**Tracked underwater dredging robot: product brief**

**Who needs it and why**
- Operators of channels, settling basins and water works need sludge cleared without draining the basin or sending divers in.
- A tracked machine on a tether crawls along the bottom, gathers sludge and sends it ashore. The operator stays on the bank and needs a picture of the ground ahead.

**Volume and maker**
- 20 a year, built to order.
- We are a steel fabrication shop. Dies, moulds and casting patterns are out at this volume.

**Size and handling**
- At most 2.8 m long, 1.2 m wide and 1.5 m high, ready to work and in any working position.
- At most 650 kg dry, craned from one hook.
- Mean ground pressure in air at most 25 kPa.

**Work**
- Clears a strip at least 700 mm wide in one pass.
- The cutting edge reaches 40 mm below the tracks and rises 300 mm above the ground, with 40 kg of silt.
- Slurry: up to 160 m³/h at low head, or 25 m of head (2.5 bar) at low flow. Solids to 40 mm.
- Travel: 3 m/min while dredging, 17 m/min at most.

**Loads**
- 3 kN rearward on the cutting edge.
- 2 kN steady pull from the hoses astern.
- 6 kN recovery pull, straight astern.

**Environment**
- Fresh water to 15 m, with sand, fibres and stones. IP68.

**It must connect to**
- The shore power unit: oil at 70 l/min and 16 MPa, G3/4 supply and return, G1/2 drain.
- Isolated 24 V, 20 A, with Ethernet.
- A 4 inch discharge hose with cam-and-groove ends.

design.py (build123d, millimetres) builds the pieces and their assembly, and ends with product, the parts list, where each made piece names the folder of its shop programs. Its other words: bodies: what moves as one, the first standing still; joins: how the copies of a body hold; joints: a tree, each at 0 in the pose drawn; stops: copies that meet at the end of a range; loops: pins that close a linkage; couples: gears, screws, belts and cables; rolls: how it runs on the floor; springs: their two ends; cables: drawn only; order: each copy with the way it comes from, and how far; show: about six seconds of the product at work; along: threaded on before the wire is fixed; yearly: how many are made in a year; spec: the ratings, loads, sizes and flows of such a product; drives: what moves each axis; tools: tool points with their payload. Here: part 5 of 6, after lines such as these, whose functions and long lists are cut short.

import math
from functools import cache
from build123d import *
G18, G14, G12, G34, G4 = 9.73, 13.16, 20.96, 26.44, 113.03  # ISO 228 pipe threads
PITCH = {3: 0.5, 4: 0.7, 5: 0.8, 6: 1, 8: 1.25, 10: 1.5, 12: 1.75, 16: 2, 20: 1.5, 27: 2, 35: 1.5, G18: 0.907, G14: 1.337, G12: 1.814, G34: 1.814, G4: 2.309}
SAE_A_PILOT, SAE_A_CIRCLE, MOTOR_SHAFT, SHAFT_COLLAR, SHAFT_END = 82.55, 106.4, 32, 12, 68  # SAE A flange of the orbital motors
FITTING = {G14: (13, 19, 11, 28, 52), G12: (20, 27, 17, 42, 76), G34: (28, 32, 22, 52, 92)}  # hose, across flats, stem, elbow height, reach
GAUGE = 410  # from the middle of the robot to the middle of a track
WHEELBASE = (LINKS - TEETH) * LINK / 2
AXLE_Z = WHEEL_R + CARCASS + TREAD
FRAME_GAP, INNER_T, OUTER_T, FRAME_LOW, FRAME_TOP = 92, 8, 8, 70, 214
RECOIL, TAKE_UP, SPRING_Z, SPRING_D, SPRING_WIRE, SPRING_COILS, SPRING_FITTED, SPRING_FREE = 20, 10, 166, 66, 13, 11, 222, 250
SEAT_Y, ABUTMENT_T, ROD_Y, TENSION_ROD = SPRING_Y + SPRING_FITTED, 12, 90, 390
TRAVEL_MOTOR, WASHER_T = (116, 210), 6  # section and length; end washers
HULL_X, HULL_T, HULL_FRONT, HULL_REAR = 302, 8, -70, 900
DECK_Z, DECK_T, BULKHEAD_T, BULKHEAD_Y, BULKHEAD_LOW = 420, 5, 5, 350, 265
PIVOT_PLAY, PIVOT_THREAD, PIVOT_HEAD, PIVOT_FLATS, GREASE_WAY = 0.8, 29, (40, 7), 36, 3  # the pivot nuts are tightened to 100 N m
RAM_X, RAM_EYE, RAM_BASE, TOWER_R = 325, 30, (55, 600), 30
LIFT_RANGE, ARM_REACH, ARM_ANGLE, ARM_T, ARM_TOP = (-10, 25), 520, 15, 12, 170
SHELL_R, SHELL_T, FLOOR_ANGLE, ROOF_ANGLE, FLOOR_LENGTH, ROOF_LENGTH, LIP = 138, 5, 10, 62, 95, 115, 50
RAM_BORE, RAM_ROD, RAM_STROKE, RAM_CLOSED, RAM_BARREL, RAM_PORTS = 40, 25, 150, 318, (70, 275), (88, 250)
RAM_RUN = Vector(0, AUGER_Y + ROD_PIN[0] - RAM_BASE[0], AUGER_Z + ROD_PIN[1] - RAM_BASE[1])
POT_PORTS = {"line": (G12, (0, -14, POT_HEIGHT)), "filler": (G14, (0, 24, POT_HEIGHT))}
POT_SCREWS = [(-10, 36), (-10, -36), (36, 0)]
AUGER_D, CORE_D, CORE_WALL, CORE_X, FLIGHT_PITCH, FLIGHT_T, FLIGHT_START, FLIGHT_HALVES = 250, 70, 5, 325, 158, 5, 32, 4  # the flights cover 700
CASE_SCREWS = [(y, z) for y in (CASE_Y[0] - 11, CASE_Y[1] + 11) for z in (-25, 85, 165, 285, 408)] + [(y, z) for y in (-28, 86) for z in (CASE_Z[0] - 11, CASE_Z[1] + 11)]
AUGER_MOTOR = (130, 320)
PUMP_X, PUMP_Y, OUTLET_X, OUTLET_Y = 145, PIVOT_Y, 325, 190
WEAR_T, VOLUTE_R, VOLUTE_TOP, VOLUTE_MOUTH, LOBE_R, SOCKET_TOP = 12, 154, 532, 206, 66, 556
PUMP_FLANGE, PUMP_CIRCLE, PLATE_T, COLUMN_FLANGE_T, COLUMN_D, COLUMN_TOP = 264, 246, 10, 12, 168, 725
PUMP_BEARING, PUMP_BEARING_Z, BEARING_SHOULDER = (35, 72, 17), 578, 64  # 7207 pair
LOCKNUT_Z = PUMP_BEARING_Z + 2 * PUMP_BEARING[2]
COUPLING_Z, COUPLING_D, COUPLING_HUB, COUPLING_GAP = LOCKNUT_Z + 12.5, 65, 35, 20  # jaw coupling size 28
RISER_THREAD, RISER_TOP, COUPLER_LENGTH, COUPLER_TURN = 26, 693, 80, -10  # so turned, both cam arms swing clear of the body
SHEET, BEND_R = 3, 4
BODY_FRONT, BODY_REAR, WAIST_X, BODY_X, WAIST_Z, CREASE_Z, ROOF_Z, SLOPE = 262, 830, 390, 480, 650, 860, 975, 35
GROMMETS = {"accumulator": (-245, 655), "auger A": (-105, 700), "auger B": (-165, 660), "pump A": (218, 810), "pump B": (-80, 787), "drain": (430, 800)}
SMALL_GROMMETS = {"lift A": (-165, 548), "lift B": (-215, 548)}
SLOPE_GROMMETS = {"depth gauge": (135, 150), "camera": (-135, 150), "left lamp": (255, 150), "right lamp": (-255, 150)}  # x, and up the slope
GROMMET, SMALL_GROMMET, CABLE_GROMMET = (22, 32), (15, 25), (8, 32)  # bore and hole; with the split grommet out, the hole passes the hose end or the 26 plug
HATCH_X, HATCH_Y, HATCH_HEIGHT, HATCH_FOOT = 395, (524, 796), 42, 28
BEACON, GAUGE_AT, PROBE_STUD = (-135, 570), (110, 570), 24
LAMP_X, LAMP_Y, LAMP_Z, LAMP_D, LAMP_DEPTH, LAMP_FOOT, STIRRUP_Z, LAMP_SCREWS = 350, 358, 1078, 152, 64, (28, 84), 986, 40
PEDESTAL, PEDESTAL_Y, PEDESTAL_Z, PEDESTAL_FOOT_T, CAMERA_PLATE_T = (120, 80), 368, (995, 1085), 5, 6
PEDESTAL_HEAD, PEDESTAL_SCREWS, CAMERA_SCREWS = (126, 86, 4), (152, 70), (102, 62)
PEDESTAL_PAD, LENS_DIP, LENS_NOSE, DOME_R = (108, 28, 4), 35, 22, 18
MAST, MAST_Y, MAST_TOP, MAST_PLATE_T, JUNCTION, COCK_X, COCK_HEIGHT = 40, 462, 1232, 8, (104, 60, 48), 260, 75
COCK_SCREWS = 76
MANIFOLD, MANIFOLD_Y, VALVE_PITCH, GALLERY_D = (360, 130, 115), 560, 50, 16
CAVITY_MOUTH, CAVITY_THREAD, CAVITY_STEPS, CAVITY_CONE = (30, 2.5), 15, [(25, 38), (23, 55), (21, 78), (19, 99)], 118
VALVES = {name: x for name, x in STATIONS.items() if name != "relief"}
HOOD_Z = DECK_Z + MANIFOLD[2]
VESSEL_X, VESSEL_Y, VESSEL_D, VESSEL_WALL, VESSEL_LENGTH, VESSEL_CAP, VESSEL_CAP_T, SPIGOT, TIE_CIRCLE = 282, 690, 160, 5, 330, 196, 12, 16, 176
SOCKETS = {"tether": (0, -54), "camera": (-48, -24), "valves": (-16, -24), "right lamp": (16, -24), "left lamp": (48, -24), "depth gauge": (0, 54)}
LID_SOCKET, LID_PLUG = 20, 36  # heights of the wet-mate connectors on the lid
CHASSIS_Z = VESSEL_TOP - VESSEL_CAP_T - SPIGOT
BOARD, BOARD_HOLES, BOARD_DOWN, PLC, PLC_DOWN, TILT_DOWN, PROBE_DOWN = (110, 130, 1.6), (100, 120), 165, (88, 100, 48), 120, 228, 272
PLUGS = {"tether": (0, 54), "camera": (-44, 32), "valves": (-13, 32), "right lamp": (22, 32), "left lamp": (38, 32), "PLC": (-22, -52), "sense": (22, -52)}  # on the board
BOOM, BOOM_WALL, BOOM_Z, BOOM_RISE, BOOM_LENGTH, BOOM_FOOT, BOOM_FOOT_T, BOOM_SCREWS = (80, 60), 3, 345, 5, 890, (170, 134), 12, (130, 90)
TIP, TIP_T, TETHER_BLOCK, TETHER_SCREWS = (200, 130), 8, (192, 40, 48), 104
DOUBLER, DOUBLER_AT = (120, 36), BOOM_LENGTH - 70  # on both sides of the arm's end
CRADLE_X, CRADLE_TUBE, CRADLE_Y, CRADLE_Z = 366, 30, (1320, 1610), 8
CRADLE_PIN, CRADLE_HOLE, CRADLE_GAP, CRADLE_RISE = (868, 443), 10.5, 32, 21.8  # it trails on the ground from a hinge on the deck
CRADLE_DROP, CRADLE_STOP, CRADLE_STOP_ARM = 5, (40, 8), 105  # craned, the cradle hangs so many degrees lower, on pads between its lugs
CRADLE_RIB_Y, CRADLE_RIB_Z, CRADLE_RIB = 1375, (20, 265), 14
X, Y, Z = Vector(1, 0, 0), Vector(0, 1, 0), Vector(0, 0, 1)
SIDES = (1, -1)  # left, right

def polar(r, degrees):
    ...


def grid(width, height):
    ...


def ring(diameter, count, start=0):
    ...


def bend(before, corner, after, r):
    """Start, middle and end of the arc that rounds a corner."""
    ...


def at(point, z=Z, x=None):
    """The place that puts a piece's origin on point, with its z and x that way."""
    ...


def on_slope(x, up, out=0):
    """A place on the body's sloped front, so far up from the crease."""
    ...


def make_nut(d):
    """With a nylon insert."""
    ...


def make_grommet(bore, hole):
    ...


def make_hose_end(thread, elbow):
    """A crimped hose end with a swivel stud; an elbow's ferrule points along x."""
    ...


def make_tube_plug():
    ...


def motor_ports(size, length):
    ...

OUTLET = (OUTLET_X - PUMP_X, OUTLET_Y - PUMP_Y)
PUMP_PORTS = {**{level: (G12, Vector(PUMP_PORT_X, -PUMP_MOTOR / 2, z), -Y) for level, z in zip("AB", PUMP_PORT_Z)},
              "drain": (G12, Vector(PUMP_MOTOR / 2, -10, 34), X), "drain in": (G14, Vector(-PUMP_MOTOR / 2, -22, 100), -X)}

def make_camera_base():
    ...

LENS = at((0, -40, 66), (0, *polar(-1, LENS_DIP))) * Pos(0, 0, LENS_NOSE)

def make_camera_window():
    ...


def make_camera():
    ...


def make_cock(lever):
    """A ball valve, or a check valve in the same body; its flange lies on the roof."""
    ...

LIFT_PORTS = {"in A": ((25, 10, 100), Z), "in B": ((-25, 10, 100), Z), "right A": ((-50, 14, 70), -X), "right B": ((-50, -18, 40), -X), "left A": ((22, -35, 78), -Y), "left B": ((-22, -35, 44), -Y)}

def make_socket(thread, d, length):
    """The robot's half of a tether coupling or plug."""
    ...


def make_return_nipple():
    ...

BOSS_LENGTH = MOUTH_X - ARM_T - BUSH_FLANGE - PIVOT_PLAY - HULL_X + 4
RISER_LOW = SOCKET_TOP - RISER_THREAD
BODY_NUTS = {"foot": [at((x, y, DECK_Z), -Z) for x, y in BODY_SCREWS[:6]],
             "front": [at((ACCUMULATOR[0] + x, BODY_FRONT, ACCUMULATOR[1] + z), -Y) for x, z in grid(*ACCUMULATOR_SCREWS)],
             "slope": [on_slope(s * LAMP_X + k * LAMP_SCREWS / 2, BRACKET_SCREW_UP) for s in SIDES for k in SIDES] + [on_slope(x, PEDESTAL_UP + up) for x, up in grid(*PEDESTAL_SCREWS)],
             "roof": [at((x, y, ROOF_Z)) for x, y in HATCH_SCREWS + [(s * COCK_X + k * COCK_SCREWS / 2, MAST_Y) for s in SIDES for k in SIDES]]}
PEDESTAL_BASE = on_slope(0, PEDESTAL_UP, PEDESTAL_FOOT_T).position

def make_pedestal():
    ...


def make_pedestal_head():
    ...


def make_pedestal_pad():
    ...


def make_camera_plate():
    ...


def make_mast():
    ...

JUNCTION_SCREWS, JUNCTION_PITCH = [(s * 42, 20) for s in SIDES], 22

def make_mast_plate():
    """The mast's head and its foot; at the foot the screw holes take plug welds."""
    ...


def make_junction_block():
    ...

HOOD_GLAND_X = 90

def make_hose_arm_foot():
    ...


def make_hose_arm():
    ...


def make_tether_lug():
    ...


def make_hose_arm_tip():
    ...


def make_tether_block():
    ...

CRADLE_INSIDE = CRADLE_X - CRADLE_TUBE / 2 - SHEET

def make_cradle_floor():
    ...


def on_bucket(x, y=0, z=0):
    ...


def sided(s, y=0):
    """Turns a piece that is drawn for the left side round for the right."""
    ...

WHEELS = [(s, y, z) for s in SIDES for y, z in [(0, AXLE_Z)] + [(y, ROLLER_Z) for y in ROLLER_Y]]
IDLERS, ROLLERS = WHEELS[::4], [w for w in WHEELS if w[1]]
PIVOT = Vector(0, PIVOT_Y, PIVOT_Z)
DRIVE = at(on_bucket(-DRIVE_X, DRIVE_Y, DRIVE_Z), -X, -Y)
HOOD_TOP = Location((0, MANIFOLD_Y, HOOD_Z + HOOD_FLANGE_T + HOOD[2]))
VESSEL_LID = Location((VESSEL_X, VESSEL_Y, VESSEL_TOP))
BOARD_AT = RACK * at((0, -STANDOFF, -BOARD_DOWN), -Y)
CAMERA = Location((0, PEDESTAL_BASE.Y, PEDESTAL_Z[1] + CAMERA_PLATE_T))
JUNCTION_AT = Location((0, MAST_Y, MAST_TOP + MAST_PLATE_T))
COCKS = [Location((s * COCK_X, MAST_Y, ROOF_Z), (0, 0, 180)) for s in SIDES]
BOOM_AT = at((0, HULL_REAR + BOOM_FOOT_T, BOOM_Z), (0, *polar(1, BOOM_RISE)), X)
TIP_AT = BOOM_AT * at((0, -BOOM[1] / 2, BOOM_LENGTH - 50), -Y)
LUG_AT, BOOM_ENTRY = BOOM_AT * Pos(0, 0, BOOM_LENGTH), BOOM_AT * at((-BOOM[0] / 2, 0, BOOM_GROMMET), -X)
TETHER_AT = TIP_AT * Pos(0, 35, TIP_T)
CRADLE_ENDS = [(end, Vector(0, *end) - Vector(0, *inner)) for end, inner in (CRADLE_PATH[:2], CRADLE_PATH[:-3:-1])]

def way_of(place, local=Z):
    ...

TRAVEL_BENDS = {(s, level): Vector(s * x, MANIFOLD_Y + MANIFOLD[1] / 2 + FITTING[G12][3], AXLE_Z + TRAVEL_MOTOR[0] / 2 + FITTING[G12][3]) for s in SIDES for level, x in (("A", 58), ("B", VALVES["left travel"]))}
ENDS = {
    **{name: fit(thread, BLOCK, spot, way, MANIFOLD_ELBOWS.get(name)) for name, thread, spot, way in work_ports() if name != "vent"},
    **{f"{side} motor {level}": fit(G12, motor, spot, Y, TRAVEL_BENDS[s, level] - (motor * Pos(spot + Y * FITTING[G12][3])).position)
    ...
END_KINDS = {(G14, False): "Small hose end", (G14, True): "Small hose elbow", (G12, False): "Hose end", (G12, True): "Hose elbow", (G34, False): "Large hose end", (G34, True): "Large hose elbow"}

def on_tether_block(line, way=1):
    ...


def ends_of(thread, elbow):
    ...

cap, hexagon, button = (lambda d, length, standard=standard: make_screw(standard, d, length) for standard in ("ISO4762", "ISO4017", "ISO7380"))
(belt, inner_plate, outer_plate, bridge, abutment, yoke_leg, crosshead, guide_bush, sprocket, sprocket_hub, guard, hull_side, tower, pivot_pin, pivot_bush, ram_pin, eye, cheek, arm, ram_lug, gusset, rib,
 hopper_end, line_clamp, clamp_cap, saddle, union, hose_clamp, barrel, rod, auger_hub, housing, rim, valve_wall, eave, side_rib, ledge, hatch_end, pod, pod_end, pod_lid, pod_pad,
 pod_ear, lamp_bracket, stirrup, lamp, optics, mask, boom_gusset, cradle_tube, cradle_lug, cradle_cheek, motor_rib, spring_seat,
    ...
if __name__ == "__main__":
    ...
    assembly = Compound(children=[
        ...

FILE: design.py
        Location(PEDESTAL_BASE) * make_pedestal(),  # Pedestal-1
        Location((0, PEDESTAL_BASE.Y, PEDESTAL_Z[0])) * make_pedestal_head(),  # Pedestal head-1
        Location((0, PEDESTAL_BASE.Y - PEDESTAL_HEAD[1] / 2, PEDESTAL_Z[1] - 10 - PEDESTAL_PAD[1] / 2)) * make_pedestal_pad(),  # Pedestal pad-1
        CAMERA * Pos(0, 0, -CAMERA_PLATE_T) * make_camera_plate(),  # Camera plate-1
        CAMERA * make_camera_base(),  # Camera base-1
        CAMERA * make_camera(),  # Camera-1
        CAMERA * LENS * make_camera_window(),  # Camera window-1
        *[CAMERA * Pos(x, y, 14) * cap(6, 20) for x, y in grid(*CAMERA_SCREWS)],  # Camera screw
        Location((0, MAST_Y, ROOF_Z + MAST_PLATE_T)) * make_mast(),  # Mast-1
        *[Location((0, MAST_Y, z)) * make_mast_plate() for z in (MAST_TOP, ROOF_Z)],  # Mast plate
        JUNCTION_AT * make_junction_block(),  # Junction block-1
        *[JUNCTION_AT * at((x, y, -MAST_PLATE_T), -Z) * hexagon(6, 16) for x, y in JUNCTION_SCREWS],  # Block screw
        COCKS[0] * make_cock(True),  # Shut-off valve-1
        COCKS[1] * make_cock(False),  # Return check valve-1
        *[place * Pos(k * COCK_SCREWS / 2, 0, 6) * cap(6, 14) for place in COCKS for k in SIDES],  # Valve screw

        Location((0, HULL_REAR, BOOM_Z)) * make_hose_arm_foot(),  # Hose arm foot-1
        *[at((x, HULL_REAR + BOOM_FOOT_T, BOOM_Z + z), Y) * hexagon(10, 35) for x, z in grid(*BOOM_SCREWS)],  # Hose arm screw
        *[at((x, HULL_REAR - INNER_T, BOOM_Z + z), -Y) * make_nut(10) for x, z in grid(*BOOM_SCREWS)],  # Hose arm nut
        BOOM_AT * make_hose_arm(),  # Hose arm-1
        *[Location((s * (BOOM[0] + SHELL_T) / 2, HULL_REAR + BOOM_FOOT_T, BOOM_Z)) * boom_gusset for s in SIDES],  # Hose arm gusset
        *[BOOM_AT * at((s * BOOM[0] / 2, 0, DOUBLER_AT), s * X, Z) * doubler for s in SIDES],  # Hose arm doubler
        TIP_AT * make_hose_arm_tip(),  # Hose arm tip-1
        LUG_AT * make_tether_lug(),  # Tether lug-1
        BOOM_ENTRY * make_grommet(*CABLE_GROMMET),  # Cable grommet-5
        TETHER_AT * make_tether_block(),  # Tether block-1
        *[TETHER_AT * at((s * TETHER_SCREWS / 2, 0, -TIP_T), -Z) * hexagon(6, 16) for s in SIDES],  # Block screw
        on_tether_block("supply") * make_socket(G34, 44, 76),  # Quick coupling-1
        on_tether_block("return") * make_return_nipple(),  # Return nipple-1
        on_tether_block("drain") * make_socket(G12, 34, 64),  # Drain coupling-1
        on_tether_block("cable") * make_socket(20, 32, 56),  # Tether socket-1
        *[Location((s * CRADLE_X, 0, 0)) * cradle_tube for s in SIDES],  # Cradle tube
        *[at((s * CRADLE_X, *end), way) * make_tube_plug() for s in SIDES for end, way in CRADLE_ENDS],  # Tube plug
        *[Location((s * CRADLE_X + k * (CRADLE_GAP + HULL_T) / 2, 0, 0)) * cradle_lug for s in SIDES for k in SIDES],  # Cradle lug
        *[Location((s * CRADLE_X, *CRADLE_PIN), (-CRADLE_DROP, 0, 0)) * Pos(0, CRADLE_STOP_ARM, -CRADLE_TUBE / 2) * cradle_stop for s in SIDES],  # Cradle stop
        *[Location((s * (CRADLE_INSIDE + SHEET / 2), 0, 0)) * cradle_cheek for s in SIDES],  # Cradle cheek
        *[sided(s, CRADLE_RIB_Y) * Pos(CRADLE_INSIDE + SHEET, 0, 0) * cradle_rib for s in SIDES],  # Cradle rib
        Location() * make_cradle_floor(),  # Cradle floor-1
        *[at((s * (CRADLE_X + CRADLE_GAP / 2 + HULL_T), *CRADLE_PIN), s * X) * hexagon(10, 60) for s in SIDES],  # Cradle bolt
        *[at((s * (CRADLE_X - CRADLE_GAP / 2 - HULL_T), *CRADLE_PIN), -s * X) * make_nut(10) for s in SIDES],  # Cradle nut

        *[place * make_hose_end(G14, False) for place in ends_of(G14, False).values()],  # Small hose end
        *[place * make_hose_end(G14, True) for place in ends_of(G14, True).values()],  # Small hose elbow
        *[place * make_hose_end(G12, False) for place in ends_of(G12, False).values()],  # Hose end
        *[place * make_hose_end(G12, True) for place in ends_of(G12, True).values()],  # Hose elbow
        *[place * make_hose_end(G34, False) for place in ends_of(G34, False).values()],  # Large hose end
        *[place * make_hose_end(G34, True) for place in ends_of(G34, True).values()],  # Large hose elbow
    ])


# ---- What the pieces are made of ----
GREEN, DARK_GREEN, YELLOW, BLUE, BLACK, BROWN = (f"{colour} paint" for colour in ("#7fd60e", "#35bf2e", "#f7cf0a", "#1585e6", "#1b1b1c", "#5a4d38"))
S235, S355, C45, WEAR_STEEL, STAINLESS, ALUMINIUM = "mild steel S235", "structural steel S355", "steel C45", "wear steel 450 HB", "stainless steel 316", "aluminium 6061-T6"
ALLOY_STEEL, PIN_STEEL = "alloy steel 42CrMo4", "stainless steel 420"  # both are bought as tempered bar


def made(material, finish, *names, **more):
    return {name: {"folder": name.lower().replace(" ", "_").replace("-", "_"), "material": material, "finish": finish, **more} for name in names}


def bought(what, *names, **more):
    return {name: {"bought": what, **more} for name in names}


def fixing(what, *names, **more):
    return bought(what, *names, material=STAINLESS, finish="stainless steel", **more)


def thread(d, start, way, depth, male=False):
    return {"male": male, "d": d, "pitch": PITCH[d], "from": list(Vector(start)), "to": list(Vector(start) - Vector(way) * depth)}


def motor_threads(size, length):
    return [thread(G12, p, Y, 16) for p in motor_ports(size, length)] + [thread(G14, (0, size / 2, 76 - length), Y, 14)]


TRAVEL, AUGER = "orbital hydraulic wheel motor 315 cm3, SAE A, 16 MPa, with counterbalance valve and internal drain", "orbital hydraulic motor 200 cm3, SAE A, with cross-port relief valve set to 11 MPa"
PISTON, RAM = "hydraulic piston motor 28 cm3, SAE B with 7/8 inch keyed shaft, 16 MPa, 2200 r/min", "double-acting hydraulic cylinder 40/25 x 150, 16 MPa, eyes with bronze bushes and grease nipples"
LAMP, CAMERA_UNIT, POT_UNIT = "underwater LED lamp 24 V 18 W IP68", "underwater camera 1080p 24 V 4 W IP68, 120 degree lens behind a dome port", "spring-loaded oil compensator 0.7 l, 0.05 MPa over the water's pressure, with relief at 0.09 MPa"
CAMLOCK = "cam-and-groove coupling set 4 inch: coupler type D, G4, and hose plug type E"
SHAFT_THREAD = [thread(10, (0, 0, SHAFT_END), Z, 24)]
CARTRIDGE_THREAD = [thread(27, (0, 0, -CAVITY_MOUTH[1]), Z, CAVITY_THREAD - CAVITY_MOUTH[1] - 2, True)]
COCK_THREADS = [thread(G34, (0, 0, COCK_HEIGHT), Z, 16), thread(G34, (0, 0, -16), -Z, 16)]
PIECES = {
    **made(S355, GREEN, "Deck", "Hull side", "Tower", "Cross tube", "Bulkhead", "Transom", "Pivot boss", "Cheek", "Lift arm", "Ram lug", "Shelf gusset", "Shelf rib", "Hopper end", "Line clamp",
           "Clamp cap", "Line saddle", "Union", "Compensator seat", "Auger tube", "Auger disc", "Auger hub", "Motor slide", "Jack block", "Case back", "Bearing pad", "Service boss", "Service tie", "Hose arm foot", "Hose arm", "Hose arm gusset", "Hose arm tip",
           "Lamp bracket", "Cradle lug", "Cradle stop", "Eye block", "Lifting post", "Pin stop", "Screen bar", "Floor rib", "Tether lug", "Right-hand flight", "Left-hand flight", "Flight gusset", "Arm rib", "Hose arm doubler"),
    **made(S235, GREEN, "Inlet riser", "Inlet leg", "Bucket shell", "Shelf", "Hopper", "Port stub", "Rigid line", "Case flange", "Case rim", "Case lid", "Body front and roof",
           "Left body wall", "Right body wall", "Rear body wall", "Eave", "Side rib", "Side ledge", "Hatch", "Hatch end", "Hatch handle", "Pedestal foot", "Mast", "Mast plate"),
    **made(C45, GREEN, "Bearing housing", "Bearing cap", "Bearing retainer"),
    **made(S355, BLACK, "Inner track plate", "Outer track plate", "Motor rib", "Nose rib", "Track bridge", "Spring abutment", "Yoke leg", "Crosshead", "Spring guide", "Spring seat", "Guard spacer", "Cradle tube"),
    **made(C45, BLACK, "Idler", "Roller"),
    **made(ALLOY_STEEL, BLACK, "Sprocket hub"),
    **made(WEAR_STEEL, BLACK, "Track sprocket"),
    **made(WEAR_STEEL, GREEN, "Bucket lip"),
    **made(S235, DARK_GREEN, "Side housing", "Housing end", "Housing lid", "Lid panel", "Housing pad", "Housing ear", "Housing rail", "Rail block"),
    **made(S235, "#52c814 paint", "Track guard"),
    **made(S235, YELLOW, "Pedestal", "Pedestal head", "Pedestal pad", "Camera plate"),
    **made(C45, YELLOW, "Pump back plate"),
    **made(ALUMINIUM, YELLOW, "Pump column"),
    **made(S355, BLUE, "Valve hood flange", "Valve hood wall", "Valve hood top"),
    **made(ALUMINIUM, "#1585e6 aluminium", "Vessel base", "Vessel tube", "Vessel lid"),
    **made(ALUMINIUM, "aluminium", "Manifold", "Junction block", "Tether block"),
    **made("galvanised steel DX51D", "zinc steel", "Chassis"),
    **made(S235, BROWN, "Cradle cheek", "Cradle rib", "Cradle floor"),
    **made(STAINLESS, "stainless steel", "Swivel socket", "Swivel leg", "Swivel spigot", "Swivel journal", "Idler axle", "Roller axle", "End washer", "Lamp stirrup", "Seat clamp"),
    **made(PIN_STEEL, "stainless steel", "Idler sleeve", "Roller sleeve", "Ram pin", "Idle stub shaft", "Drive stub shaft"),
    **made(PIN_STEEL, "stainless steel", "Pivot pin", threads=[thread(20, (0, 0, BOSS_LENGTH + PIVOT_THREAD), Z, PIVOT_THREAD, True)]),
    **made(PIN_STEEL, "stainless steel", "Pump shaft", threads=[thread(35, (0, 0, COUPLING_Z), Z, COUPLING_Z - LOCKNUT_Z, True)]),
    **made(STAINLESS, "stainless steel", "Outlet riser", threads=[thread(G4, (0, 0, z), way, RISER_THREAD + 2, True) for z, way in ((0, -Z), (RISER_TOP - RISER_LOW, Z))]),
    **made("phosphor bronze", "bronze", "Pivot bush", "Guide bush", "Swivel keeper"),
    **made("spring steel", BLACK, "Recoil spring"),
    **made("rubber NBR", "black rubber", "Case gasket", "Slide gasket", "Motor gasket", "Housing gasket"),
    **made("FR4", "green", "Driver board"),

    **bought("endless rubber track belt 180 x 72 x 34, steel cords", "Track belt", material="rubber NR", finish="#242426 rubber", grams=20000),
    **bought(TRAVEL, "Travel motor", material="cast iron", finish=BLACK, grams=10300, threads=motor_threads(*TRAVEL_MOTOR)),
    **bought(TRAVEL, "Travel motor shaft", material=ALLOY_STEEL, finish="steel", grams=900, threads=SHAFT_THREAD),
    **bought(AUGER, "Auger motor", material="cast iron", finish=BLUE, grams=15000, threads=motor_threads(*AUGER_MOTOR)),
    **bought(AUGER, "Auger motor shaft", material=ALLOY_STEEL, finish="steel", grams=900, threads=SHAFT_THREAD),
    **bought(PISTON, "Pump motor", material="cast iron", finish=YELLOW, grams=9500, threads=[thread(size, spot, way, 16) for size, spot, way in PUMP_PORTS.values()]),
    **bought(PISTON, "Pump motor cover", material="cast iron", finish="#3a3b3d paint", grams=1200),
    **bought(PISTON, "Pump motor handle", material=STAINLESS, finish="chrome", grams=25),
    **bought(PISTON, "Pump motor shaft", material=ALLOY_STEEL, finish="steel", grams=400),
    **bought(RAM, "Ram barrel", material=S355, finish=BLUE, grams=1900, threads=[thread(G14, (0, 36, z), Y, 12.5) for z in RAM_PORTS]),
    **bought(RAM, "Ram rod", material=C45, finish="chrome", grams=1200),
    **bought("4 inch slurry pump wet end, 27% chromium iron: casing, with cast-in steel inserts for its threads", "Volute", material="cast iron", finish=GREEN, grams=19400,
             threads=[thread(8, (x, y, VOLUTE_TOP), Z, 14) for x, y in ring(PUMP_CIRCLE, 8, 2.5)] + [thread(10, (x, y, DECK_Z + WEAR_T), -Z, 14) for x, y in ring(PUMP_CIRCLE, 4, 45)]
             + [thread(G4, (*OUTLET, SOCKET_TOP), Z, RISER_THREAD)]),
    **bought("4 inch slurry pump wet end, 27% chromium iron: wear plate", "Wear plate", material="cast iron", finish=GREEN, grams=7100),
    **bought("4 inch slurry pump wet end, 27% chromium iron: open impeller 200 with back vanes", "Impeller", material="cast iron", finish="cast iron", grams=3850),
    **bought("mechanical face seal 35 mm, silicon carbide", "Face seal seat", "Face seal rotor", material=STAINLESS, finish="dark grey"),
    **bought("flexible jaw coupling size 28, 65 x 90, steel, 98 Shore A spider, 160 N m, bores 22 and 7/8 inch with keyways", "Pump coupling", material=C45, finish="blackened steel", grams=1800),
    **bought(CAMLOCK, "Outlet coupler", material=ALUMINIUM, finish="aluminium", grams=1000, threads=[thread(G4, (0, 0, 0), -Z, RISER_THREAD)]),
    **bought(CAMLOCK, "Hose tail", material=ALUMINIUM, finish="chrome", grams=1000),
    **bought("reinforced suction hose 108 x 7", "Suction hose", material="rubber NR", finish="black rubber"),
    **fixing("bolted hose clamp 122", "Hose clamp"),
    **bought("roller chain 16B-1, 38 links", "Chain", material=C45, finish="blackened steel", grams=2600),
    **bought("chain sprocket 16B, 13 teeth, hub 70 x 54, tempered, bore 36 with keyway", "Chain sprocket", material=C45, finish="steel"),
    **bought("chain sprocket 16B, 13 teeth, hub 70 x 64, tempered, bore 32 with keyway and counterbore", "Motor sprocket", material=C45, finish="steel"),
    **bought(POT_UNIT, "Compensator", material=ALUMINIUM, finish=YELLOW, grams=1800, threads=[thread(size, spot, Z, 16) for size, spot in POT_PORTS.values()]),
    **bought(POT_UNIT, "Compensator base", material=ALUMINIUM, finish="#7b7d62 paint", grams=600, threads=[thread(8, (x, y, 0), -Z, 16) for x, y in POT_SCREWS]),
    **bought("hydraulic diaphragm accumulator 0.35 l, 21 MPa, with strap", "Accumulator", material=S355, finish=BLUE, grams=2000, threads=[thread(G12, (0, 0, 72), Z, 16)]),
    **bought("double pilot-operated check valve for two cylinders, G1/4", "Lift valve", material=ALUMINIUM, finish="#3f9a1c paint", grams=2000,
             threads=[thread(G14, spot, way, 14) for spot, way in LIFT_PORTS.values()] + [thread(8, (s * 35, 0, 0), -Z, 18) for s in SIDES]),
    **{name: {"bought": f"pressure-compensated proportional 4/3 cartridge valve M27 x 2, {litres} l/min, spring-centred, motor spool (A and B open to T in the centre), two coils 24 V 16 W", "material": C45, "finish": "zinc steel", "grams": 900,
              "threads": CARTRIDGE_THREAD} for name, litres in (("Proportional valve", 8), ("Auger valve", 25), ("Pump valve", 65))},
    **bought("relief cartridge valve M27 x 2, 70 l/min, set to 17.5 MPa, with a 0.4 mm bleed orifice", "Relief valve", material=C45, finish="zinc steel", grams=400, threads=CARTRIDGE_THREAD),
    **fixing("vent relief valve G1/2, set to 2.5 MPa", "Return relief valve", grams=120, threads=[thread(G12, (0, 0, 0), Z, 12, True)]),
    **bought("flanged ball valve G3/4, 31 MPa", "Shut-off valve", material=STAINLESS, finish=BLUE, grams=1100, threads=COCK_THREADS),
    **bought("flanged check valve G3/4, opens at 0.05 MPa", "Return check valve", material=STAINLESS, finish=BLUE, grams=1000, threads=COCK_THREADS),
    **fixing("flat-face quick coupling G3/4, socket half", "Quick coupling", grams=500, threads=[thread(G34, (0, 0, 0), Z, 14, True)]),
    **fixing("flat-face quick coupling G3/4, nipple half, so that supply and return can't be swapped", "Return nipple", grams=300, threads=[thread(G34, (0, 0, 0), Z, 14, True)]),
    **fixing("flat-face quick coupling G1/2", "Drain coupling", grams=280, threads=[thread(G12, (0, 0, 0), Z, 14, True)]),
    **fixing("wet-mate socket M20, 24 V 10 A and Ethernet", "Tether socket", grams=150, threads=[thread(20, (0, 0, 0), Z, 14, True)]),
    **{name: {"bought": f"crimped hose fitting {({G14: 'G1/4', G12: 'G1/2', G34: 'G3/4'})[size]}, {'90 degrees' if elbow else 'straight'}, swivel stud", "material": STAINLESS, "finish": "chrome",
              "grams": {G14: 50, G12: 130, G34: 260}[size], "threads": [thread(size, (0, 0, 0), Z, 12, True)]} for (size, elbow), name in END_KINDS.items()},
    **bought("push-in end plug for 30 x 3 tube", "Tube plug", material="PE", finish="black plastic"),
    **fixing("taper plug DIN 906 R1/2", "Drain plug", threads=[thread(G12, (0, 0, 0), Z, 10, True)]),
    **fixing("taper plug DIN 906 R1/8", "Wheel plug", threads=[thread(G18, (0, 0, 0), Z, 8, True)]),
    **fixing("grease nipple DIN 71412 A M6", "Grease nipple", threads=[thread(6, (0, 0, 0), Z, 5.5, True)]),
    **fixing("taper plug DIN 906 R1/4", "Oil plug", "Motor plug", threads=[thread(G14, (0, 0, 0), Z, 10, True)]),
    **fixing("grease relief fitting M6, opens at 0.1 MPa", "Grease relief", threads=[thread(6, (0, 0, 0), Z, 5.5, True)]),
    **fixing("self-sealing flat-face quick coupling G1/4", "Fill coupling", grams=90, threads=[thread(G14, (0, 0, 0), Z, 14, True)]),
    **fixing("bleed valve G1/8 with sealing ring and hose nipple", "Bleed screw", threads=[thread(G18, (0, 0, 0), Z, 7, True)]),
    **fixing("screw-in check valve G1/8, opens at 0.005 MPa", "Barrier check valve", threads=[thread(G18, (0, 0, 0), Z, 8, True)]),
    **bought(LAMP, "Lamp", material=STAINLESS, finish="#e9eaec aluminium", grams=1300, threads=[thread(8, (s * (LAMP_D / 2 + 1), 0, 0), s * X, 16) for s in SIDES]),
    **bought(LAMP, "Lamp optics", material="PC", finish="chrome", grams=60),
    **bought(LAMP, "Lamp mask", material=ALUMINIUM, finish="#3a3b3d paint", grams=30),
    **bought(LAMP, "Lamp glass", material="glass", finish="clear", grams=90),
    **bought(CAMERA_UNIT, "Camera", material=ALUMINIUM, finish="#2c2d2f paint", grams=900),
    **bought(CAMERA_UNIT, "Camera base", material=ALUMINIUM, finish="aluminium", grams=600),
    **bought(CAMERA_UNIT, "Camera window", material="glass", finish="clear", grams=10),
    **bought("self-contained acoustic locator beacon, M16 stud", "Beacon", material="acetal (POM)", finish="white plastic", grams=400, threads=[thread(16, (0, 0, 0), Z, PROBE_STUD, True)]),
    **bought("depth sensor 0 to 20 m, 24 V 0.5 W, 4-20 mA, M16 stud", "Depth gauge", material=STAINLESS, finish=BLUE, grams=500, threads=[thread(16, (0, 0, 0), Z, PROBE_STUD, True)]),
    **bought("compact PLC 24 V 4 W, 12 PWM outputs with current feedback inputs, Ethernet switch", "PLC", material="PC-ABS V0", finish="light grey plastic", grams=300),
    **bought("two-axis tilt sensor 24 V 0.5 W", "Tilt sensor", material=ALUMINIUM, finish="black plastic", grams=60),
    **bought("leak probe 24 V 0.1 W", "Leak probe", material="ABS", finish="black plastic", grams=10),
    **fixing("cable gland M20 x 1.5 IP68", "Cable gland", threads=[thread(20, (0, 0, 0), Z, 8, True)]),
    **fixing("wet-mate bulkhead socket M20 with pigtails, 12 ways, 10 A", "Lid socket", grams=60, threads=[thread(20, (0, 0, 0), Z, 10, True), thread(20, (0, 0, LID_SOCKET), Z, 10, True)]),
    **bought("wet-mate plug moulded on its cable, with M20 locking sleeve", "Lid plug", material="rubber NBR", finish="black rubber", grams=40, threads=[thread(20, (0, 0, -10), -Z, 10)]),
    **bought("split snap-in grommet 22 for a 32 hole", "Grommet", material="rubber EPDM", finish="#c9c9bd rubber"),
    **bought("split snap-in grommet 15 for a 25 hole", "Small grommet", material="rubber EPDM", finish="#c9c9bd rubber"),
    **bought("split snap-in grommet 8 for a 32 hole", "Cable grommet", material="rubber EPDM", finish="#c9c9bd rubber"),
    **bought("BEARING 6204", "Wheel bearing inner", "Wheel bearing outer"),  # they run in the oil that fills their wheel
    **bought("spherical roller bearing 22208, 40 x 80 x 23", "Auger bearing inner", "Auger bearing outer", material="bearing steel 100Cr6", finish="steel"),
    **bought("angular-contact ball bearing 7207, 35 x 72 x 17", "Pump bearing inner", "Pump bearing outer", material="bearing steel 100Cr6", finish="steel"),
    **bought("pressure shaft seal 25 x 47 x 8, two lips back to back, 0.5 MPa", "Wheel seal", material="rubber NBR", finish="black rubber"),
    **bought("pressure shaft seal 48 x 65 x 8, two lips back to back, 0.5 MPa", "Auger seal", material="rubber NBR", finish="black rubber"),
    **bought("pressure shaft seal 45 x 62 x 7, two lips back to back, 0.5 MPa", "Pump lip seal", material="rubber FKM", finish="black rubber"),
    **bought("ORING 111x5", "Swivel seal", material="rubber NBR"),
    **bought("slit guide strip 15 x 1.5 for a 112 journal", "Swivel guide ring", material="acetal (POM)", finish="black plastic", flexible=True),
    **bought("ORING 201x3", "Back plate seal", material="rubber NBR"),
    **bought("ORING 169x3", "Column seal", material="rubber NBR"),
    **bought("ORING 101x3", "Pilot seal", material="rubber NBR"),
    **bought("ORING 143x4", "Vessel seal", material="rubber NBR"),
    **bought("O-ring 250 x 5", "Hood seal", material="rubber NBR", finish="black rubber"),
    **{name: {"bought": f"circlip {size}", "material": "stainless spring steel 301", "finish": "steel", "flexible": True}
       for name, size in (("Wheel circlip", "DIN 472 47 x 1.75"), ("Pump circlip", "DIN 472 72 x 2.5"), ("Seal circlip", "DIN 472 65 x 2.5"),
                          ("Auger circlip", "DIN 471 40 x 1.75"), ("Ram circlip", "DIN 471 25 x 1.2"))},
    **bought("parallel key DIN 6885 10 x 8 x 50", "Auger key", material=C45, finish="steel"), **bought("parallel key DIN 6885 6 x 6 x 28", "Coupling key", material=C45, finish="steel"),
    **fixing("parallel key DIN 6885 8 x 7 x 25", "Impeller key"), **fixing("wedge-lock washer pair DIN 25201 for M10", "Sprocket lock washer", "End lock washer"),
    **fixing("spring pin ISO 8752 12 x 70", "Cross pin"),
    **fixing("bearing locknut KM7, M35 x 1.5, self-locking", "Pump locknut", threads=[thread(35, (0, 0, 8), Z, 8)]),
    **fixing("eye bolt DIN 580 M16", "Lifting eye", threads=[thread(16, (0, 0, 0), Z, 27, True)]),
    # Screws are A4-70. Those without a lock washer or a nylon-insert nut go in with threadlocker, which also seals those that pass into the chain case; it is left undrawn
    **fixing("ISO10511 M20x1.5", "Pivot nut"), **fixing("ISO7040 M16", "Instrument nut", "Tension nut"), **fixing("ISO7040 M10", "Hose arm nut", "Cradle nut"),
    **fixing("ISO7040 M12", "Travel motor nut", "Auger motor nut"), **fixing("bonded sealing washer for M12, 12.7 x 19 x 1.5, with NBR lip", "Bonded washer"),
    **fixing("ISO7040 M8", "Tie nut"), **fixing("ISO7040 M6", "Rear body nut"), **fixing("CLINCH M6", "Body nut", "Wall nut", "Lid nut"), **fixing("CLINCH M4", "Module nut"),
    **fixing(f"ROD M16x{TENSION_ROD}", "Tension rod"), **fixing("ISO4032 M16", "Seat nut", "Adjuster nut"), **fixing("ROD M8x380", "Tie rod"),
    **fixing("ISO7089 M20", "Pivot washer"), **fixing("ISO7089 M8", "Slide washer"), **bought("STANDOFF M3x10", "Standoff"),
    **fixing("ISO4017 M10x60", "Cradle bolt"), **fixing("ISO4017 M10x35", "Hose arm screw"), **fixing("ISO4017 M10x30", "Pump screw", "Sprocket screw"), **fixing("ISO4017 M10x25", "Inner roller screw", "End screw"),
    **fixing("ISO4017 M12x25", "Service screw"),
    **fixing("ISO4017 M8x30", "Retainer screw", "Cap screw"), **fixing("ISO4017 M8x25", "Slide screw"), **fixing("ISO4017 M8x20", "Compensator screw", "Manifold screw", "Lift valve screw", "Stow screw"),
    **fixing("ISO4017 M8x16", "Tilt screw"), **fixing("ISO4017 M6x16", "Block screw", "Rear body screw"),
    **fixing("ISO4017 M6x12", "Body screw", "Pedestal screw", "Bracket screw"), **fixing("ISO4017 M6x10", "Hatch screw", "Housing screw"),

    **fixing("ISO4762 M12x35", "Pump motor screw"), **fixing("ISO4762 M12x55", "Auger motor screw"), **fixing("ISO4762 M12x45", "Travel motor screw"), **fixing("ISO4762 M10x40", "Idler screw"),
    **fixing("ISO4762 M8x45", "Jack screw"), **fixing("ISO4762 M8x35", "Clamp screw", "Column screw"), **fixing("ISO4762 M6x20", "Camera screw"), **fixing("ISO4762 M6x16", "Valve hood screw", "Keeper screw"),
    **fixing("ISO4762 M6x14", "Case screw", "Accumulator screw", "Valve screw"), **fixing("ISO4762 M5x10", "Chassis screw", "Stirrup screw"), **fixing("ISO4762 M4x8", "Module screw", "Seat screw"), **fixing("ISO4762 M3x8", "Board screw"),
    **fixing("ISO7380 M10x60", "Outer roller screw"), **fixing("ISO7380 M8x45", "Guard screw"), **fixing("ISO7380 M6x12", "Lid screw"),
}


# ---- Names of copies ----
def every(name, count, first=1):
    return [f"{name}-{k}" for k in range(first, first + count)]


def nth(k, *names):
    return [f"{name}-{k}" for name in names]


def half(s, name, count=1):
    """That side's copies, of count a side."""
    return every(name, count, 1 + count * (s < 0))


def end_copy(name):
    size, _, elbow = ENDS[name]
    return f"{END_KINDS[size, elbow]}-{list(ends_of(size, elbow)).index(name) + 1}"


def end_body(name):
    return f"{name.split()[0]} barrel" if " ram " in name else "bucket" if name.startswith(("auger motor", "case", "line", "pot")) else "hull"


def ends_on(body):
    return [end_copy(name) for name in ENDS if end_body(name) == body]


SIDE = {1: "left", -1: "right"}
NUMBER = {1: 1, -1: 2}
# Each wheel: its side, its body, its kind, its number among that kind, and the first of its two bearings
WHEEL_SETS = [(s, f"{SIDE[s]} roller {k % 4}" if k % 4 else f"{SIDE[s]} idler", "Roller" if k % 4 else "Idler", ROLLERS.index((s, y, z)) + 1 if k % 4 else NUMBER[s], 2 * k + 1) for k, (s, y, z) in enumerate(WHEELS)]

SHAFT_END_SET = "End washer", "End lock washer", "End screw"

BODIES = {
    "hull": ["Deck-1"],
    **{f"{SIDE[s]} sprocket": nth(NUMBER[s], "Travel motor shaft", "Sprocket hub", "Track sprocket", *SHAFT_END_SET) + half(s, "Sprocket lock washer", 5) + half(s, "Sprocket screw", 5) for s in SIDES},
    **{f"{SIDE[s]} yoke": nth(NUMBER[s], "Crosshead", "Spring guide", "Idler axle") + [c for name, count in (("Yoke leg", 2), ("Guide bush", 4), ("Idler screw", 4), ("Idler sleeve", 2)) for c in half(s, name, count)]
       + every("Wheel bearing inner", 2, 1 + 8 * (s < 0)) for s in SIDES},
    **{body: [f"{kind}-{k}", f"Wheel plug-{first // 2 + 1}"] + [c for name in ("Wheel bearing outer", "Wheel circlip", "Wheel seal") for c in every(name, 2, first)] for _, body, kind, k, first in WHEEL_SETS},
    "bucket": nth(1, "Bucket shell", "Bucket lip", "Floor rib", "Shelf", "Hopper", "Port stub", "Suction hose", "Swivel leg", "Swivel spigot", "Swivel journal", "Rigid line", "Drain plug", "Compensator seat", "Compensator", "Compensator base",
                  "Fill coupling", "Bleed screw", "Grease relief", "Bearing cap", "Bearing retainer", "Chain", "Auger motor", "Motor gasket", "Motor slide", "Slide gasket", "Jack block", "Case back", "Bearing pad", "Service tie", "Service screw", "Stow screw", "Case gasket", "Case flange", "Case lid")
    + [c for name in ("Cheek", "Lift arm", "Arm rib", "Shelf gusset", "Shelf rib", "Hopper end", "Hose clamp", "Pivot bush", "Line clamp", "Clamp cap", "Bearing housing", "Housing gasket", "Auger seal", "Seal circlip", "Auger bearing outer", "Jack screw", "Case rim")
       for c in every(name, 2)]
    + [c for name in ("Screen bar", "Ram lug", "Clamp screw", "Union", "Cap screw", "Retainer screw", "Bonded washer", "Auger motor screw", "Auger motor nut", "Slide washer", "Slide screw") for c in every(name, 4)]
    + every("Line saddle", 3) + every("Compensator screw", 3) + every("Case screw", len(CASE_SCREWS)) + [c for k in (2, 4) for c in nth(k, "Ram pin", "Ram circlip", "Pin stop")] + ["Grease nipple-3"] + ends_on("bucket"),
    "auger": nth(1, "Auger tube", "Idle stub shaft", "Drive stub shaft", "Auger key", "Chain sprocket") + nth(3, *SHAFT_END_SET) + every("Right-hand flight", FLIGHT_HALVES) + every("Left-hand flight", FLIGHT_HALVES)
    + [c for name in ("Flight gusset", "Auger disc", "Auger hub", "Cross pin", "Auger bearing inner", "Auger circlip") for c in every(name, 2)],
    "auger motor": nth(1, "Auger motor shaft", "Motor sprocket") + nth(4, *SHAFT_END_SET),
    **{f"{SIDE[s]} barrel": half(s, "Ram barrel") + ends_on(f"{SIDE[s]} barrel") for s in SIDES},
    **{f"{SIDE[s]} rod": half(s, "Ram rod") for s in SIDES},
    "impeller": nth(1, "Pump shaft", "Impeller", "Face seal rotor", "Pump locknut", "Impeller key", "Coupling key", "Pump coupling", "Pump motor shaft") + every("Pump bearing inner", 2) + nth(5, *SHAFT_END_SET),
    "cradle": ["Cradle floor-1"] + every("Cradle tube", 2) + every("Cradle cheek", 2) + every("Cradle rib", 2) + every("Tube plug", 4),
}

JOINTS = [
    *({"name": f"{SIDE[s]} track", "type": "hinge", "on": "hull", "moves": f"{SIDE[s]} sprocket", "at": [s * GAUGE, WHEELBASE, AXLE_Z], "axis": X} for s in SIDES),
    *({"name": f"{SIDE[s]} recoil", "type": "slide", "on": "hull", "moves": f"{SIDE[s]} yoke", "at": [s * GAUGE, 0, AXLE_Z], "axis": Y, "range": [0, RECOIL]} for s in SIDES),
    *({"name": body, "type": "hinge", "on": "hull" if y else f"{SIDE[s]} yoke", "moves": body, "at": [s * GAUGE, y, z], "axis": X} for (s, y, z), (_, body, *_) in zip(WHEELS, WHEEL_SETS)),
    {"name": "lift", "type": "hinge", "on": "hull", "moves": "bucket", "at": PIVOT, "axis": -X, "range": LIFT_RANGE},
    {"name": "auger", "type": "hinge", "on": "bucket", "moves": "auger", "at": on_bucket(0), "axis": X},
    {"name": "auger motor", "type": "hinge", "on": "bucket", "moves": "auger motor", "at": DRIVE.position, "axis": X},
    *({"name": f"{SIDE[s]} ram swing", "type": "hinge", "on": "hull", "moves": f"{SIDE[s]} barrel", "at": [s * RAM_X, *RAM_BASE], "axis": X} for s in SIDES),
    *({"name": f"{SIDE[s]} ram", "type": "slide", "on": f"{SIDE[s]} barrel", "moves": f"{SIDE[s]} rod", "at": [s * RAM_X, *RAM_BASE], "axis": RAM_RUN.normalized(),
       "range": [RAM_CLOSED - RAM_RUN.length, RAM_CLOSED + RAM_STROKE - RAM_RUN.length]} for s in SIDES),
    {"name": "impeller", "type": "hinge", "on": "hull", "moves": "impeller", "at": [PUMP_X, PUMP_Y, PUMP_BEARING_Z], "axis": -Z},
    {"name": "cradle", "type": "hinge", "on": "hull", "moves": "cradle", "at": [0, *CRADLE_PIN], "axis": X, "range": [-CRADLE_DROP, CRADLE_RISE], "holds_by": "load"},
]


def join(how, first, *others):
    return [[first, other, how] for group in others for other in ([group] if isinstance(group, str) else group)]


def pairs(how, firsts, seconds):
    return [[a, b, how] for a, b in zip(firsts, seconds)]


# All welds are MAG fillets or butts; the suction elbow and the swivel's socket are TIG welded, the socket with 309L wire.
# The wheels' sleeves are sealed to their axles with retaining compound. Clinch nuts and standoffs are pressed into their sheet, which flows into their undercut
JOINS = [
    *join("weld", "Deck-1", every("Hull side", 2), every("Tower", 2), "Bulkhead-1", "Transom-1", "Inlet riser-1", every("Cradle lug", 4), every("Lifting post", 2)),
    *join("weld", "Inlet leg-1", "Inlet riser-1", "Swivel socket-1"),
    *(j for s in SIDES for j in (
        *join("weld", *half(s, "Hull side"), every("Cross tube", 2), "Bulkhead-1", "Transom-1", half(s, "Pivot boss")),
        *join("weld", *half(s, "Tower"), half(s, "Pivot boss")),
        *join("weld", *half(s, "Eye block"), half(s, "Hull side"), half(s, "Tower")), *join("weld", *half(s, "Lifting post"), f"Eye block-{2 + NUMBER[s]}"),
        *pairs("weld", half(s, "Pin stop", 2), [*half(s, "Hull side"), f"Ram lug-{2 if s > 0 else 3}"]),
        *join("weld", *half(s, "Cradle stop"), half(s, "Cradle lug", 2)),
        *join("weld", *half(s, "Inner track plate"), every("Cross tube", 2), half(s, "Track bridge"), half(s, "Spring abutment"), half(s, "Motor rib", 2)),
        *join("weld", *half(s, "Hull side"), half(s, "Motor rib", 2)[1]),
        *join("weld", *half(s, "Outer track plate"), half(s, "Track bridge"), half(s, "Spring abutment")),
        *pairs("weld", nth(NUMBER[s], "Outer track plate", "Inner track plate"), half(s, "Nose rib", 2)),
        *join("weld", *half(s, "Crosshead"), half(s, "Yoke leg", 2), half(s, "Spring guide")),
        *join("weld", "Bucket shell-1", half(s, "Cheek"), half(s, "Lift arm"), half(s, "Ram lug", 2), half(s, "Shelf gusset"), half(s, "Hopper end"), half(s, "Line clamp")),
        *join("weld", *half(s, "Cheek"), half(s, "Lift arm"), "Bucket lip-1"),
        *join("weld", "Shelf-1", half(s, "Shelf gusset"), half(s, "Shelf rib")),
        *join("weld", "Hopper-1", half(s, "Hopper end")),
        *join("weld", *half(s, "Lift arm"), half(s, "Arm rib")), *join("press", *half(s, "Lift arm"), half(s, "Pivot bush")),
        *join("weld", *half(s, "Auger hub"), "Auger tube-1", half(s, "Auger disc"), f"{SIDE[-s].capitalize()}-hand flight-{FLIGHT_HALVES}"),
        *join("weld", *half(s, "Flight gusset"), "Auger tube-1", f"{SIDE[-s].capitalize()}-hand flight-1"),
        *join("press", *half(s, "Auger hub"), half(s, "Cross pin")),
        *join("press", *half(s, "Bearing housing"), half(s, "Auger seal")),
        *join("weld", *half(s, "Case rim"), "Case flange-1", "Case lid-1", f"Union-{2 + NUMBER[s]}"),
        *join("weld", "Rigid line-1", half(s, "Union")),
        *join("clamp", "Rigid line-1", half(s, "Clamp cap")),
        *join("weld", *half(s, "Valve hood wall"), "Valve hood flange-1", "Valve hood top-1"),
        *join("weld", f"{SIDE[s].capitalize()} body wall-1", "Body front and roof-1", "Rear body wall-1", half(s, "Eave"), half(s, "Side rib", 2), half(s, "Side ledge")),
        *join("press", f"{SIDE[s].capitalize()} body wall-1", half(s, "Wall nut", 4)), *join("press", *half(s, "Side housing"), half(s, "Lid nut", 4)),
        *join("weld", "Hatch-1", half(s, "Hatch end"), half(s, "Hatch handle")),
        *join("weld", *half(s, "Side housing"), half(s, "Housing end", 2), half(s, "Housing pad"), half(s, "Housing ear"), half(s, "Housing rail"), half(s, "Rail block")),
        *join("weld", *half(s, "Housing lid"), half(s, "Lid panel")),
        *join("weld", *half(s, "Hose arm gusset"), "Hose arm-1", "Hose arm foot-1"), *join("weld", "Hose arm-1", half(s, "Hose arm doubler")),
        *join("weld", *half(s, "Cradle cheek"), half(s, "Cradle tube"), half(s, "Cradle rib")),
        *join("press", *half(s, "Cradle tube"), half(s, "Tube plug", 2)),
        *join("weld", "Cradle floor-1", half(s, "Cradle cheek")))),
    *(j for _, _, kind, k, first in WHEEL_SETS for j in join("press", f"{kind}-{k}", every("Wheel bearing outer", 2, first), every("Wheel seal", 2, first))),
    *(j for _, _, kind, k, _ in WHEEL_SETS for j in join("glue", f"{kind} axle-{k}", every(f"{kind} sleeve", 2, 2 * k - 1))),
    *join("weld", "Bucket shell-1", "Bucket lip-1", "Shelf-1", "Hopper-1", every("Line saddle", 3), every("Screen bar", 4), "Floor rib-1"),
    *join("weld", "Hopper-1", "Port stub-1"), *join("weld", "Swivel spigot-1", "Swivel leg-1", "Swivel journal-1"), *join("weld", "Lift arm-1", "Compensator seat-1"), *join("weld", "Case back-1", "Cheek-2", "Jack block-1"),
    *join("weld", "Cheek-1", "Bearing pad-1"), *join("weld", "Tower-2", "Service boss-1"),
    *join("clamp", "Suction hose-1", every("Hose clamp", 2)),
    *join("press", "Suction hose-1", "Port stub-1", "Swivel leg-1"),  # the hose is pushed on, and its bolted clamps squeeze it onto the pipes
    *pairs("press", ["Swivel socket-1", "Pump back plate-1"], ["Swivel seal-1", "Column seal-1"]),  # O-rings, squeezed by a fifth in their seats
    *join("weld", "Auger tube-1", every("Right-hand flight", FLIGHT_HALVES), every("Left-hand flight", FLIGHT_HALVES)),
    *pairs("press", ["Idle stub shaft-1", "Drive stub shaft-1"], every("Auger bearing inner", 2)),
    *join("weld", "Case rim-1", "Case rim-2"), *join("weld", "Valve hood wall-1", "Valve hood wall-2"),
    *join("press", "Pump shaft-1", every("Pump bearing inner", 2), "Face seal rotor-1"), *pairs("press", nth(1, "Pump back plate", "Pump column"), nth(1, "Face seal seat", "Pump lip seal")),
    *join("press", "Chassis-1", every("Standoff", 4), every("Module nut", 6)), *join("press", "Body front and roof-1", every("Body nut", sum(map(len, BODY_NUTS.values())))),
    *join("weld", "Body front and roof-1", "Rear body wall-1", "Mast plate-2"), *join("weld", "Mast-1", every("Mast plate", 2)),
    *join("snap", "Body front and roof-1", every("Grommet", len(GROMMETS)), every("Small grommet", len(SMALL_GROMMETS)), every("Cable grommet", len(SLOPE_GROMMETS))),
    *join("weld", "Pedestal-1", "Pedestal foot-1", "Pedestal head-1"), *join("weld", "Pedestal head-1", "Camera plate-1", "Pedestal pad-1"),
    *join("weld", "Hose arm-1", "Hose arm foot-1", "Hose arm tip-1", "Tether lug-1"), *join("snap", "Hose arm-1", "Cable grommet-5"),
]


# ---- Hoses and cables ----
LEAST_BEND = {G14: 50, G12: 90, G34: 120}  # the least radius of the compact SAE 100R17 hose in 1/4, 1/2 and 3/4 inch
HOSE_BEND, CABLE_BEND = 6.5, 3.05  # diameters: a hose's radius where it has room, and a cable's
ARCH_R, ARCH_TURN = {"A": 240, "B": 205}, 60  # the auger motor's hoses arch one inside the other, with slack for the lowered bucket: radius and angle of the bend over the motor


def mouth(name, lead):
    """Where the hose leaves that end, and a corner so far ahead of it."""
    size, place, elbow = ENDS[name]
    hose, _, _, height, reach = FITTING[size]
    start = (place * (Pos(reach, 0, height) if elbow else Pos(0, 0, reach - hose / 2))).position
    return [start, start + way_of(place, X if elbow else Z) * lead] if lead else [start]


def run(corners, least, widest, body="hull"):
    """Points and headings along straight runs; each bend's radius is as wide as its runs allow, from least to widest."""
    spots = [Vector(c) for c in corners]
    legs = [after - before for before, after in zip(spots, spots[1:])]
    halves = [0, *(math.tan(math.radians(come.get_angle(go)) / 2) for come, go in zip(legs, legs[1:])), 0]
    room = [(leg.length - 2) / max(a + b, 0.001) for leg, a, b in zip(legs, halves, halves[1:])]
    marks = [(spots[0], legs[0])]
    for k, (come, go) in enumerate(zip(legs, legs[1:])):
        come, go = come.normalized(), go.normalized()
        if come.get_angle(go) > 1:
            marks += zip(bend(*spots[k:k + 3], max(least, min(widest, *room[k:k + 2]))), (come, come + go, go))
    marks.append((spots[-1], legs[-1]))
    marks = [m for k, m in enumerate(marks) if k in (0, len(marks) - 1) or min((m[0] - marks[k - 1][0]).length, (m[0] - spots[-1]).length) > 3]
    return [[body, [round(v, 1) for v in spot], [round(v, 3) for v in way.normalized()]] for spot, way in marks]


def hose_from(start, lead, corners):
    size = ENDS[start][0]
    d = FITTING[size][0]
    return {"d": d, "finish": "#2b2b2d rubber", "through": run([*mouth(start, lead), *corners], LEAST_BEND[size], HOSE_BEND * d, end_body(start))}


def hose(start, lead, corners, last_lead, stop):
    return hose_from(start, lead, [*corners, *mouth(stop, last_lead)[::-1]])


def loop(start, lead, corners, heading, stop):
    """A hose to an end on another link."""
    line, (spot, ahead) = hose_from(start, lead, [*corners, Vector(corners[-1]) + Vector(heading)]), mouth(stop, 1)
    line["through"].append([end_body(stop), [round(v, 1) for v in spot], [round(v, 3) for v in spot - ahead]])
    return line


def arch(start, lead, corners, radius, stop):
    """A hose that rises from an upright end on the bucket and bends over toward its grommet."""
    leg = radius * math.tan(math.radians(ARCH_TURN) / 2)
    line, (spot, corner) = hose_from(start, lead, corners), mouth(stop, leg)
    toward, (up, back) = Vector(corners[-1]) - spot, polar(leg, ARCH_TURN)
    line["through"] += run([corner + Z * up + Vector(toward.X, toward.Y).normalized() * back, corner, spot], radius, radius, end_body(stop))
    return line


def cable(d, *corners, finish="black rubber"):
    return {"d": d, "finish": finish, "through": run(corners, CABLE_BEND * d, CABLE_BEND * d)}


def wall(name, inside, outside):
    """Corners on both sides of a grommet in the front wall, and the grommet between them."""
    x, z = {**GROMMETS, **SMALL_GROMMETS}[name]
    return [(x, BODY_FRONT + y, z) for y in (inside, 0, -outside)]


def through_slope(name, outside=60):
    return [on_slope(*SLOPE_GROMMETS[name], out).position for out in (outside, -50)]


def in_vessel(x, y, down):
    return VESSEL_X + x, VESSEL_Y + y, CHASSIS_Z - down


def plug(name, out):
    """A place in front of that plug of the driver board."""
    return (BOARD_AT * Pos(*PLUGS[name], BOARD[2] + out)).position


def onto_vessel(name, height):
    """Down to that plug on the vessel's lid."""
    return [(VESSEL_LID * Pos(*SOCKETS[name], LID_SOCKET + LID_PLUG + up)).position for up in (height, 0)]


def pigtail(name, *corners):
    return cable(4, (VESSEL_LID * Pos(*SOCKETS[name], -10)).position, in_vessel(*SOCKETS[name], 20), *corners, finish="grey plastic")


TETHER_WAY = [*((on_tether_block("cable") * Pos(0, 0, -inward)).position for inward in (14, 130)), *((BOOM_ENTRY * Pos(0, 0, out)).position for out in (44, -BOOM[0] / 2)),
              (0, HULL_REAR + BOOM_FOOT_T, BOOM_Z), (0, 770, BOOM_Z), (0, 770, 780)]
HOOD_ENTRY = Vector(HOOD_GLAND_X, MANIFOLD_Y, HOOD_TOP.position.Z - 12)
GAUGE_TOP = Vector(*GAUGE_AT, ROOF_Z + HATCH_HEIGHT + 140)
ELBOW_ROOM = MANIFOLD_Y - MANIFOLD[1] / 2 - FITTING[G12][3] - BODY_FRONT  # from the front wall to the manifold's elbows

# Oil, biodegradable: 70 l/min at 16 MPa from the shore unit -> quick coupling -> mast -> shut-off valve -> manifold, with an accumulator on P; back through a check valve and the return nipple.
#   Valves 1 and 6, 8 l/min -> travel motors; valve 2, 25 l/min -> auger motor; valve 3, 8 l/min -> check valve block -> both rams; valve 5, 65 l/min -> pump motor.
#   In their centre these five shut P and open A and B to T: the pump runs out freely, and the lift's check valves and the tracks' counterbalance valves seat.
#   Valve 4 relieves P to T, and its orifice empties the accumulator in 15 s once the supply is off. The vent valve on T guards the motors' shaft seals if the return is blocked.
#   The drives share the oil, so their top speeds don't come together: dredging takes 53 l/min for the pump at 1900 r/min, 13 for the auger at 60 r/min, 3 for the tracks at 3 m/min and 1 for the orifice.
#   Leak oil: auger motor -> pump motor's case -> drain coupling -> shore tank, with nothing in its way.
# Bath oil, a closed circuit of its own that stands 0.05 MPa over the water: compensator -> rigid line -> chain case -> the pump's bearing chamber -> check valve -> barrier chamber.
#   A hand pump on the compensator's coupling fills it, with the bucket level, until first the case's bleed screw and then the column's run clear; with both shut, it charges the compensator.
# 24 V, 20 A from the isolated shore supply -> 10 A fuse ashore -> tether socket -> tether cable -> 10 A fuse on the driver board. The shore stop buttons drop this rail and the oil pump; the valves spring to centre.
#   Driver board, with a fast 1.5 A fuse in each output -> valve cable -> ten coils of 0.7 A, five at a time; -> lamp cables, 0.75 A each; -> camera cable, 0.2 A and Ethernet: 5.3 A in use.
#   Board <-> PLC leads: 24 V through a 1.5 A fuse, twelve PWM lines and twelve shunt voltages, by which the PLC holds each coil's current; the tether's and the camera's Ethernet pairs go on to the PLC's switch.
#   PLC inputs <- depth gauge, tilt sensor and leak probe. There are no brakes or encoders. Every outside cable unplugs at the vessel's lid.
CABLES = [
    *(hose(f"{line} tether", 690, [], 350, f"{line} mast rear") for line in ("supply", "return")),
    *(hose(f"{line} mast side", 130, [], 7, f"{line} over cock") for line in ("supply", "return")),
    hose("supply", 120, [], 100, "supply under cock"),
    hose("return", 100, [], 100, "return under cock"),
    *(hose(f"{SIDE[s]} travel {level}", lead, [TRAVEL_BENDS[s, level]], 2, f"{SIDE[s]} motor {level}") for level, lead in (("A", 40), ("B", 2)) for s in SIDES),
    hose("accumulator", 100, [(-345, 560, 670)] + wall("accumulator", 110, 100), 125, "accumulator top"),
    hose("pump A", 20, wall("pump A", ELBOW_ROOM, 28), 158, "pump motor A"),
    hose("pump B", 40, wall("pump B", ELBOW_ROOM, 0)[:2], 126, "pump motor B"),
    hose("drain tether", 380, [(235, 1030, BOOM_Z), (235, 620, BOOM_Z), (200, 410, BOOM_Z), (200, 410, 600)] + wall("drain", 90, 100) + [(448, 122, 586)], 97, "pump motor drain"),
    hose("lift A", 120, wall("lift A", 56, 0)[:2], 20, "lift valve in A"),
    hose("lift B", 120, wall("lift B", 56, 0)[:2], 20, "lift valve in B"),
    arch("auger A", 5, wall("auger A", ELBOW_ROOM, 10), ARCH_R["A"], "auger motor A"),
    arch("auger B", 39, wall("auger B", ELBOW_ROOM, 10), ARCH_R["B"], "auger motor B"),
    loop("auger motor drain", 205, [(118, -275, 655)], (0, 7, 4), "pump motor drain in"),
    loop("lift valve right A", 130, [(-213, 3, 696)], (3, -28, -41), "right ram A"),
    loop("lift valve right B", 45, [(-225, -5, 570)], (30, -30, -6), "right ram B"),
    loop("lift valve left A", 75, [(20, -40, 660)], (40, -8, 4), "left ram A"),
    loop("lift valve left B", 70, [(-90, -70, 620)], (50, -22, 6), "left ram B"),
    hose("line left", 170, [], 70, "pot line"),
    hose("line right", 225, [], 0, "case top"),
    loop("case back", 90, [(-190, -360, 685)], (36, 33, 10), "column"),
    cable(8, *TETHER_WAY, (110, 690, 910), *onto_vessel("tether", 90)),
    cable(8, (CAMERA * Pos(0, 22, 116)).position, (CAMERA * Pos(0, 22, 180)).position, (-80, 387, 1255), *through_slope("camera", 90), *onto_vessel("camera", 70)),
    *(cable(8, (s * (LAMP_X - 54), LAMP_Y + 21, LAMP_Z - 27), (s * (LAMP_X - 115), LAMP_Y + 21, LAMP_Z - 27), *through_slope(f"{SIDE[s]} lamp", 45),
            turn, *onto_vessel(f"{SIDE[s]} lamp", 80 - 20 * s)) for s, turn in zip(SIDES, ((320, 440, 905), (-150, 440, 915)))),
    cable(8, HOOD_ENTRY, HOOD_ENTRY + Z * 190, *onto_vessel("valves", 45)),
    cable(8, GAUGE_TOP, GAUGE_TOP + Z * 58, (70, 410, 1215), *through_slope("depth gauge", 90), (120, 560, 950), (150, 740, 950), *onto_vessel("depth gauge", 110)),
    *(pigtail(name, plug(name, 38) + Z * 45, plug(name, 38), plug(name, 9)) for name in SOCKETS if name in PLUGS),
    pigtail("depth gauge", in_vessel(0, 44, PLC_DOWN - PLC[1] / 2 - 14), in_vessel(0, 44, PLC_DOWN - PLC[1] / 2)),
    *(cable(3, HOOD_ENTRY, (HOOD_GLAND_X, MANIFOLD_Y + 32, HOOD_Z + 120), (x, MANIFOLD_Y + 32, HOOD_Z + 120), (x, MANIFOLD_Y + 32, HOOD_Z + 92), (x, MANIFOLD_Y + 23, HOOD_Z + 78)) for x in VALVES.values()),
    *(cable(5, plug(name, 6), plug(name, 30), in_vessel(x, -36, 255), in_vessel(x, 26, 255), in_vessel(x, 26, PLC_DOWN + PLC[1] / 2), finish="grey plastic") for name, x in (("PLC", -36), ("sense", 36))),
    *(cable(4, plug(name, 9), in_vessel(x, -22, 40), in_vessel(x, 22, 40), in_vessel(x, 22, PLC_DOWN - PLC[1] / 2), finish="grey plastic") for name, x in (("tether", 0), ("camera", -30))),
    cable(3, in_vessel(10, 12, PLC_DOWN + PLC[1] / 2), in_vessel(10, 12, TILT_DOWN - 18), finish="grey plastic"),
    cable(3, in_vessel(-10, 32, PLC_DOWN + PLC[1] / 2), in_vessel(-10, 32, PROBE_DOWN), in_vessel(-10, 12, PROBE_DOWN), finish="grey plastic"),
]


# ---- Order of assembly ----
def put(copies, way=None, travel=60, **more):
    return {"put": [copies] if isinstance(copies, str) else copies, **({"from": list(Vector(way).normalized()), "travel": travel} if way is not None else {}), **more}


def group(name, *steps):
    return {"group": name, "steps": list(steps)}


def one_by_one(copies, way, travel=60):
    return [put(copy, way, travel) for copy in copies]


def both_ends(name, first, s, travel=60):
    """Two copies that come from outboard and from inboard."""
    return [put(f"{name}-{first + i}", k * s * X, travel) for i, k in enumerate(SIDES)]


def wheel_steps(s, body, kind, k, first):
    bearings = [put(nth(first + i, "Wheel bearing inner", "Wheel bearing outer"), way * s * X) for i, way in enumerate(SIDES)]
    return group(body, put(f"{kind}-{k}"), put(f"{kind} axle-{k}", X, 100), *bearings, *both_ends("Wheel circlip", first, s), *both_ends("Wheel seal", first, s), *both_ends(f"{kind} sleeve", 2 * k - 1, s),
                 put(f"Wheel plug-{first // 2 + 1}", s * Z, 90))


def flange_nut_steps(nuts, motor, *onward):
    """Each nut comes sideways into its flute, and from there onto its screw."""
    return [put(nut, path=[way_of(motor) * -20, way_of(motor, X) * math.copysign(42, x), *onward]) for nut, (x, _) in zip(nuts, ring(SAE_A_CIRCLE, 4, 45))]
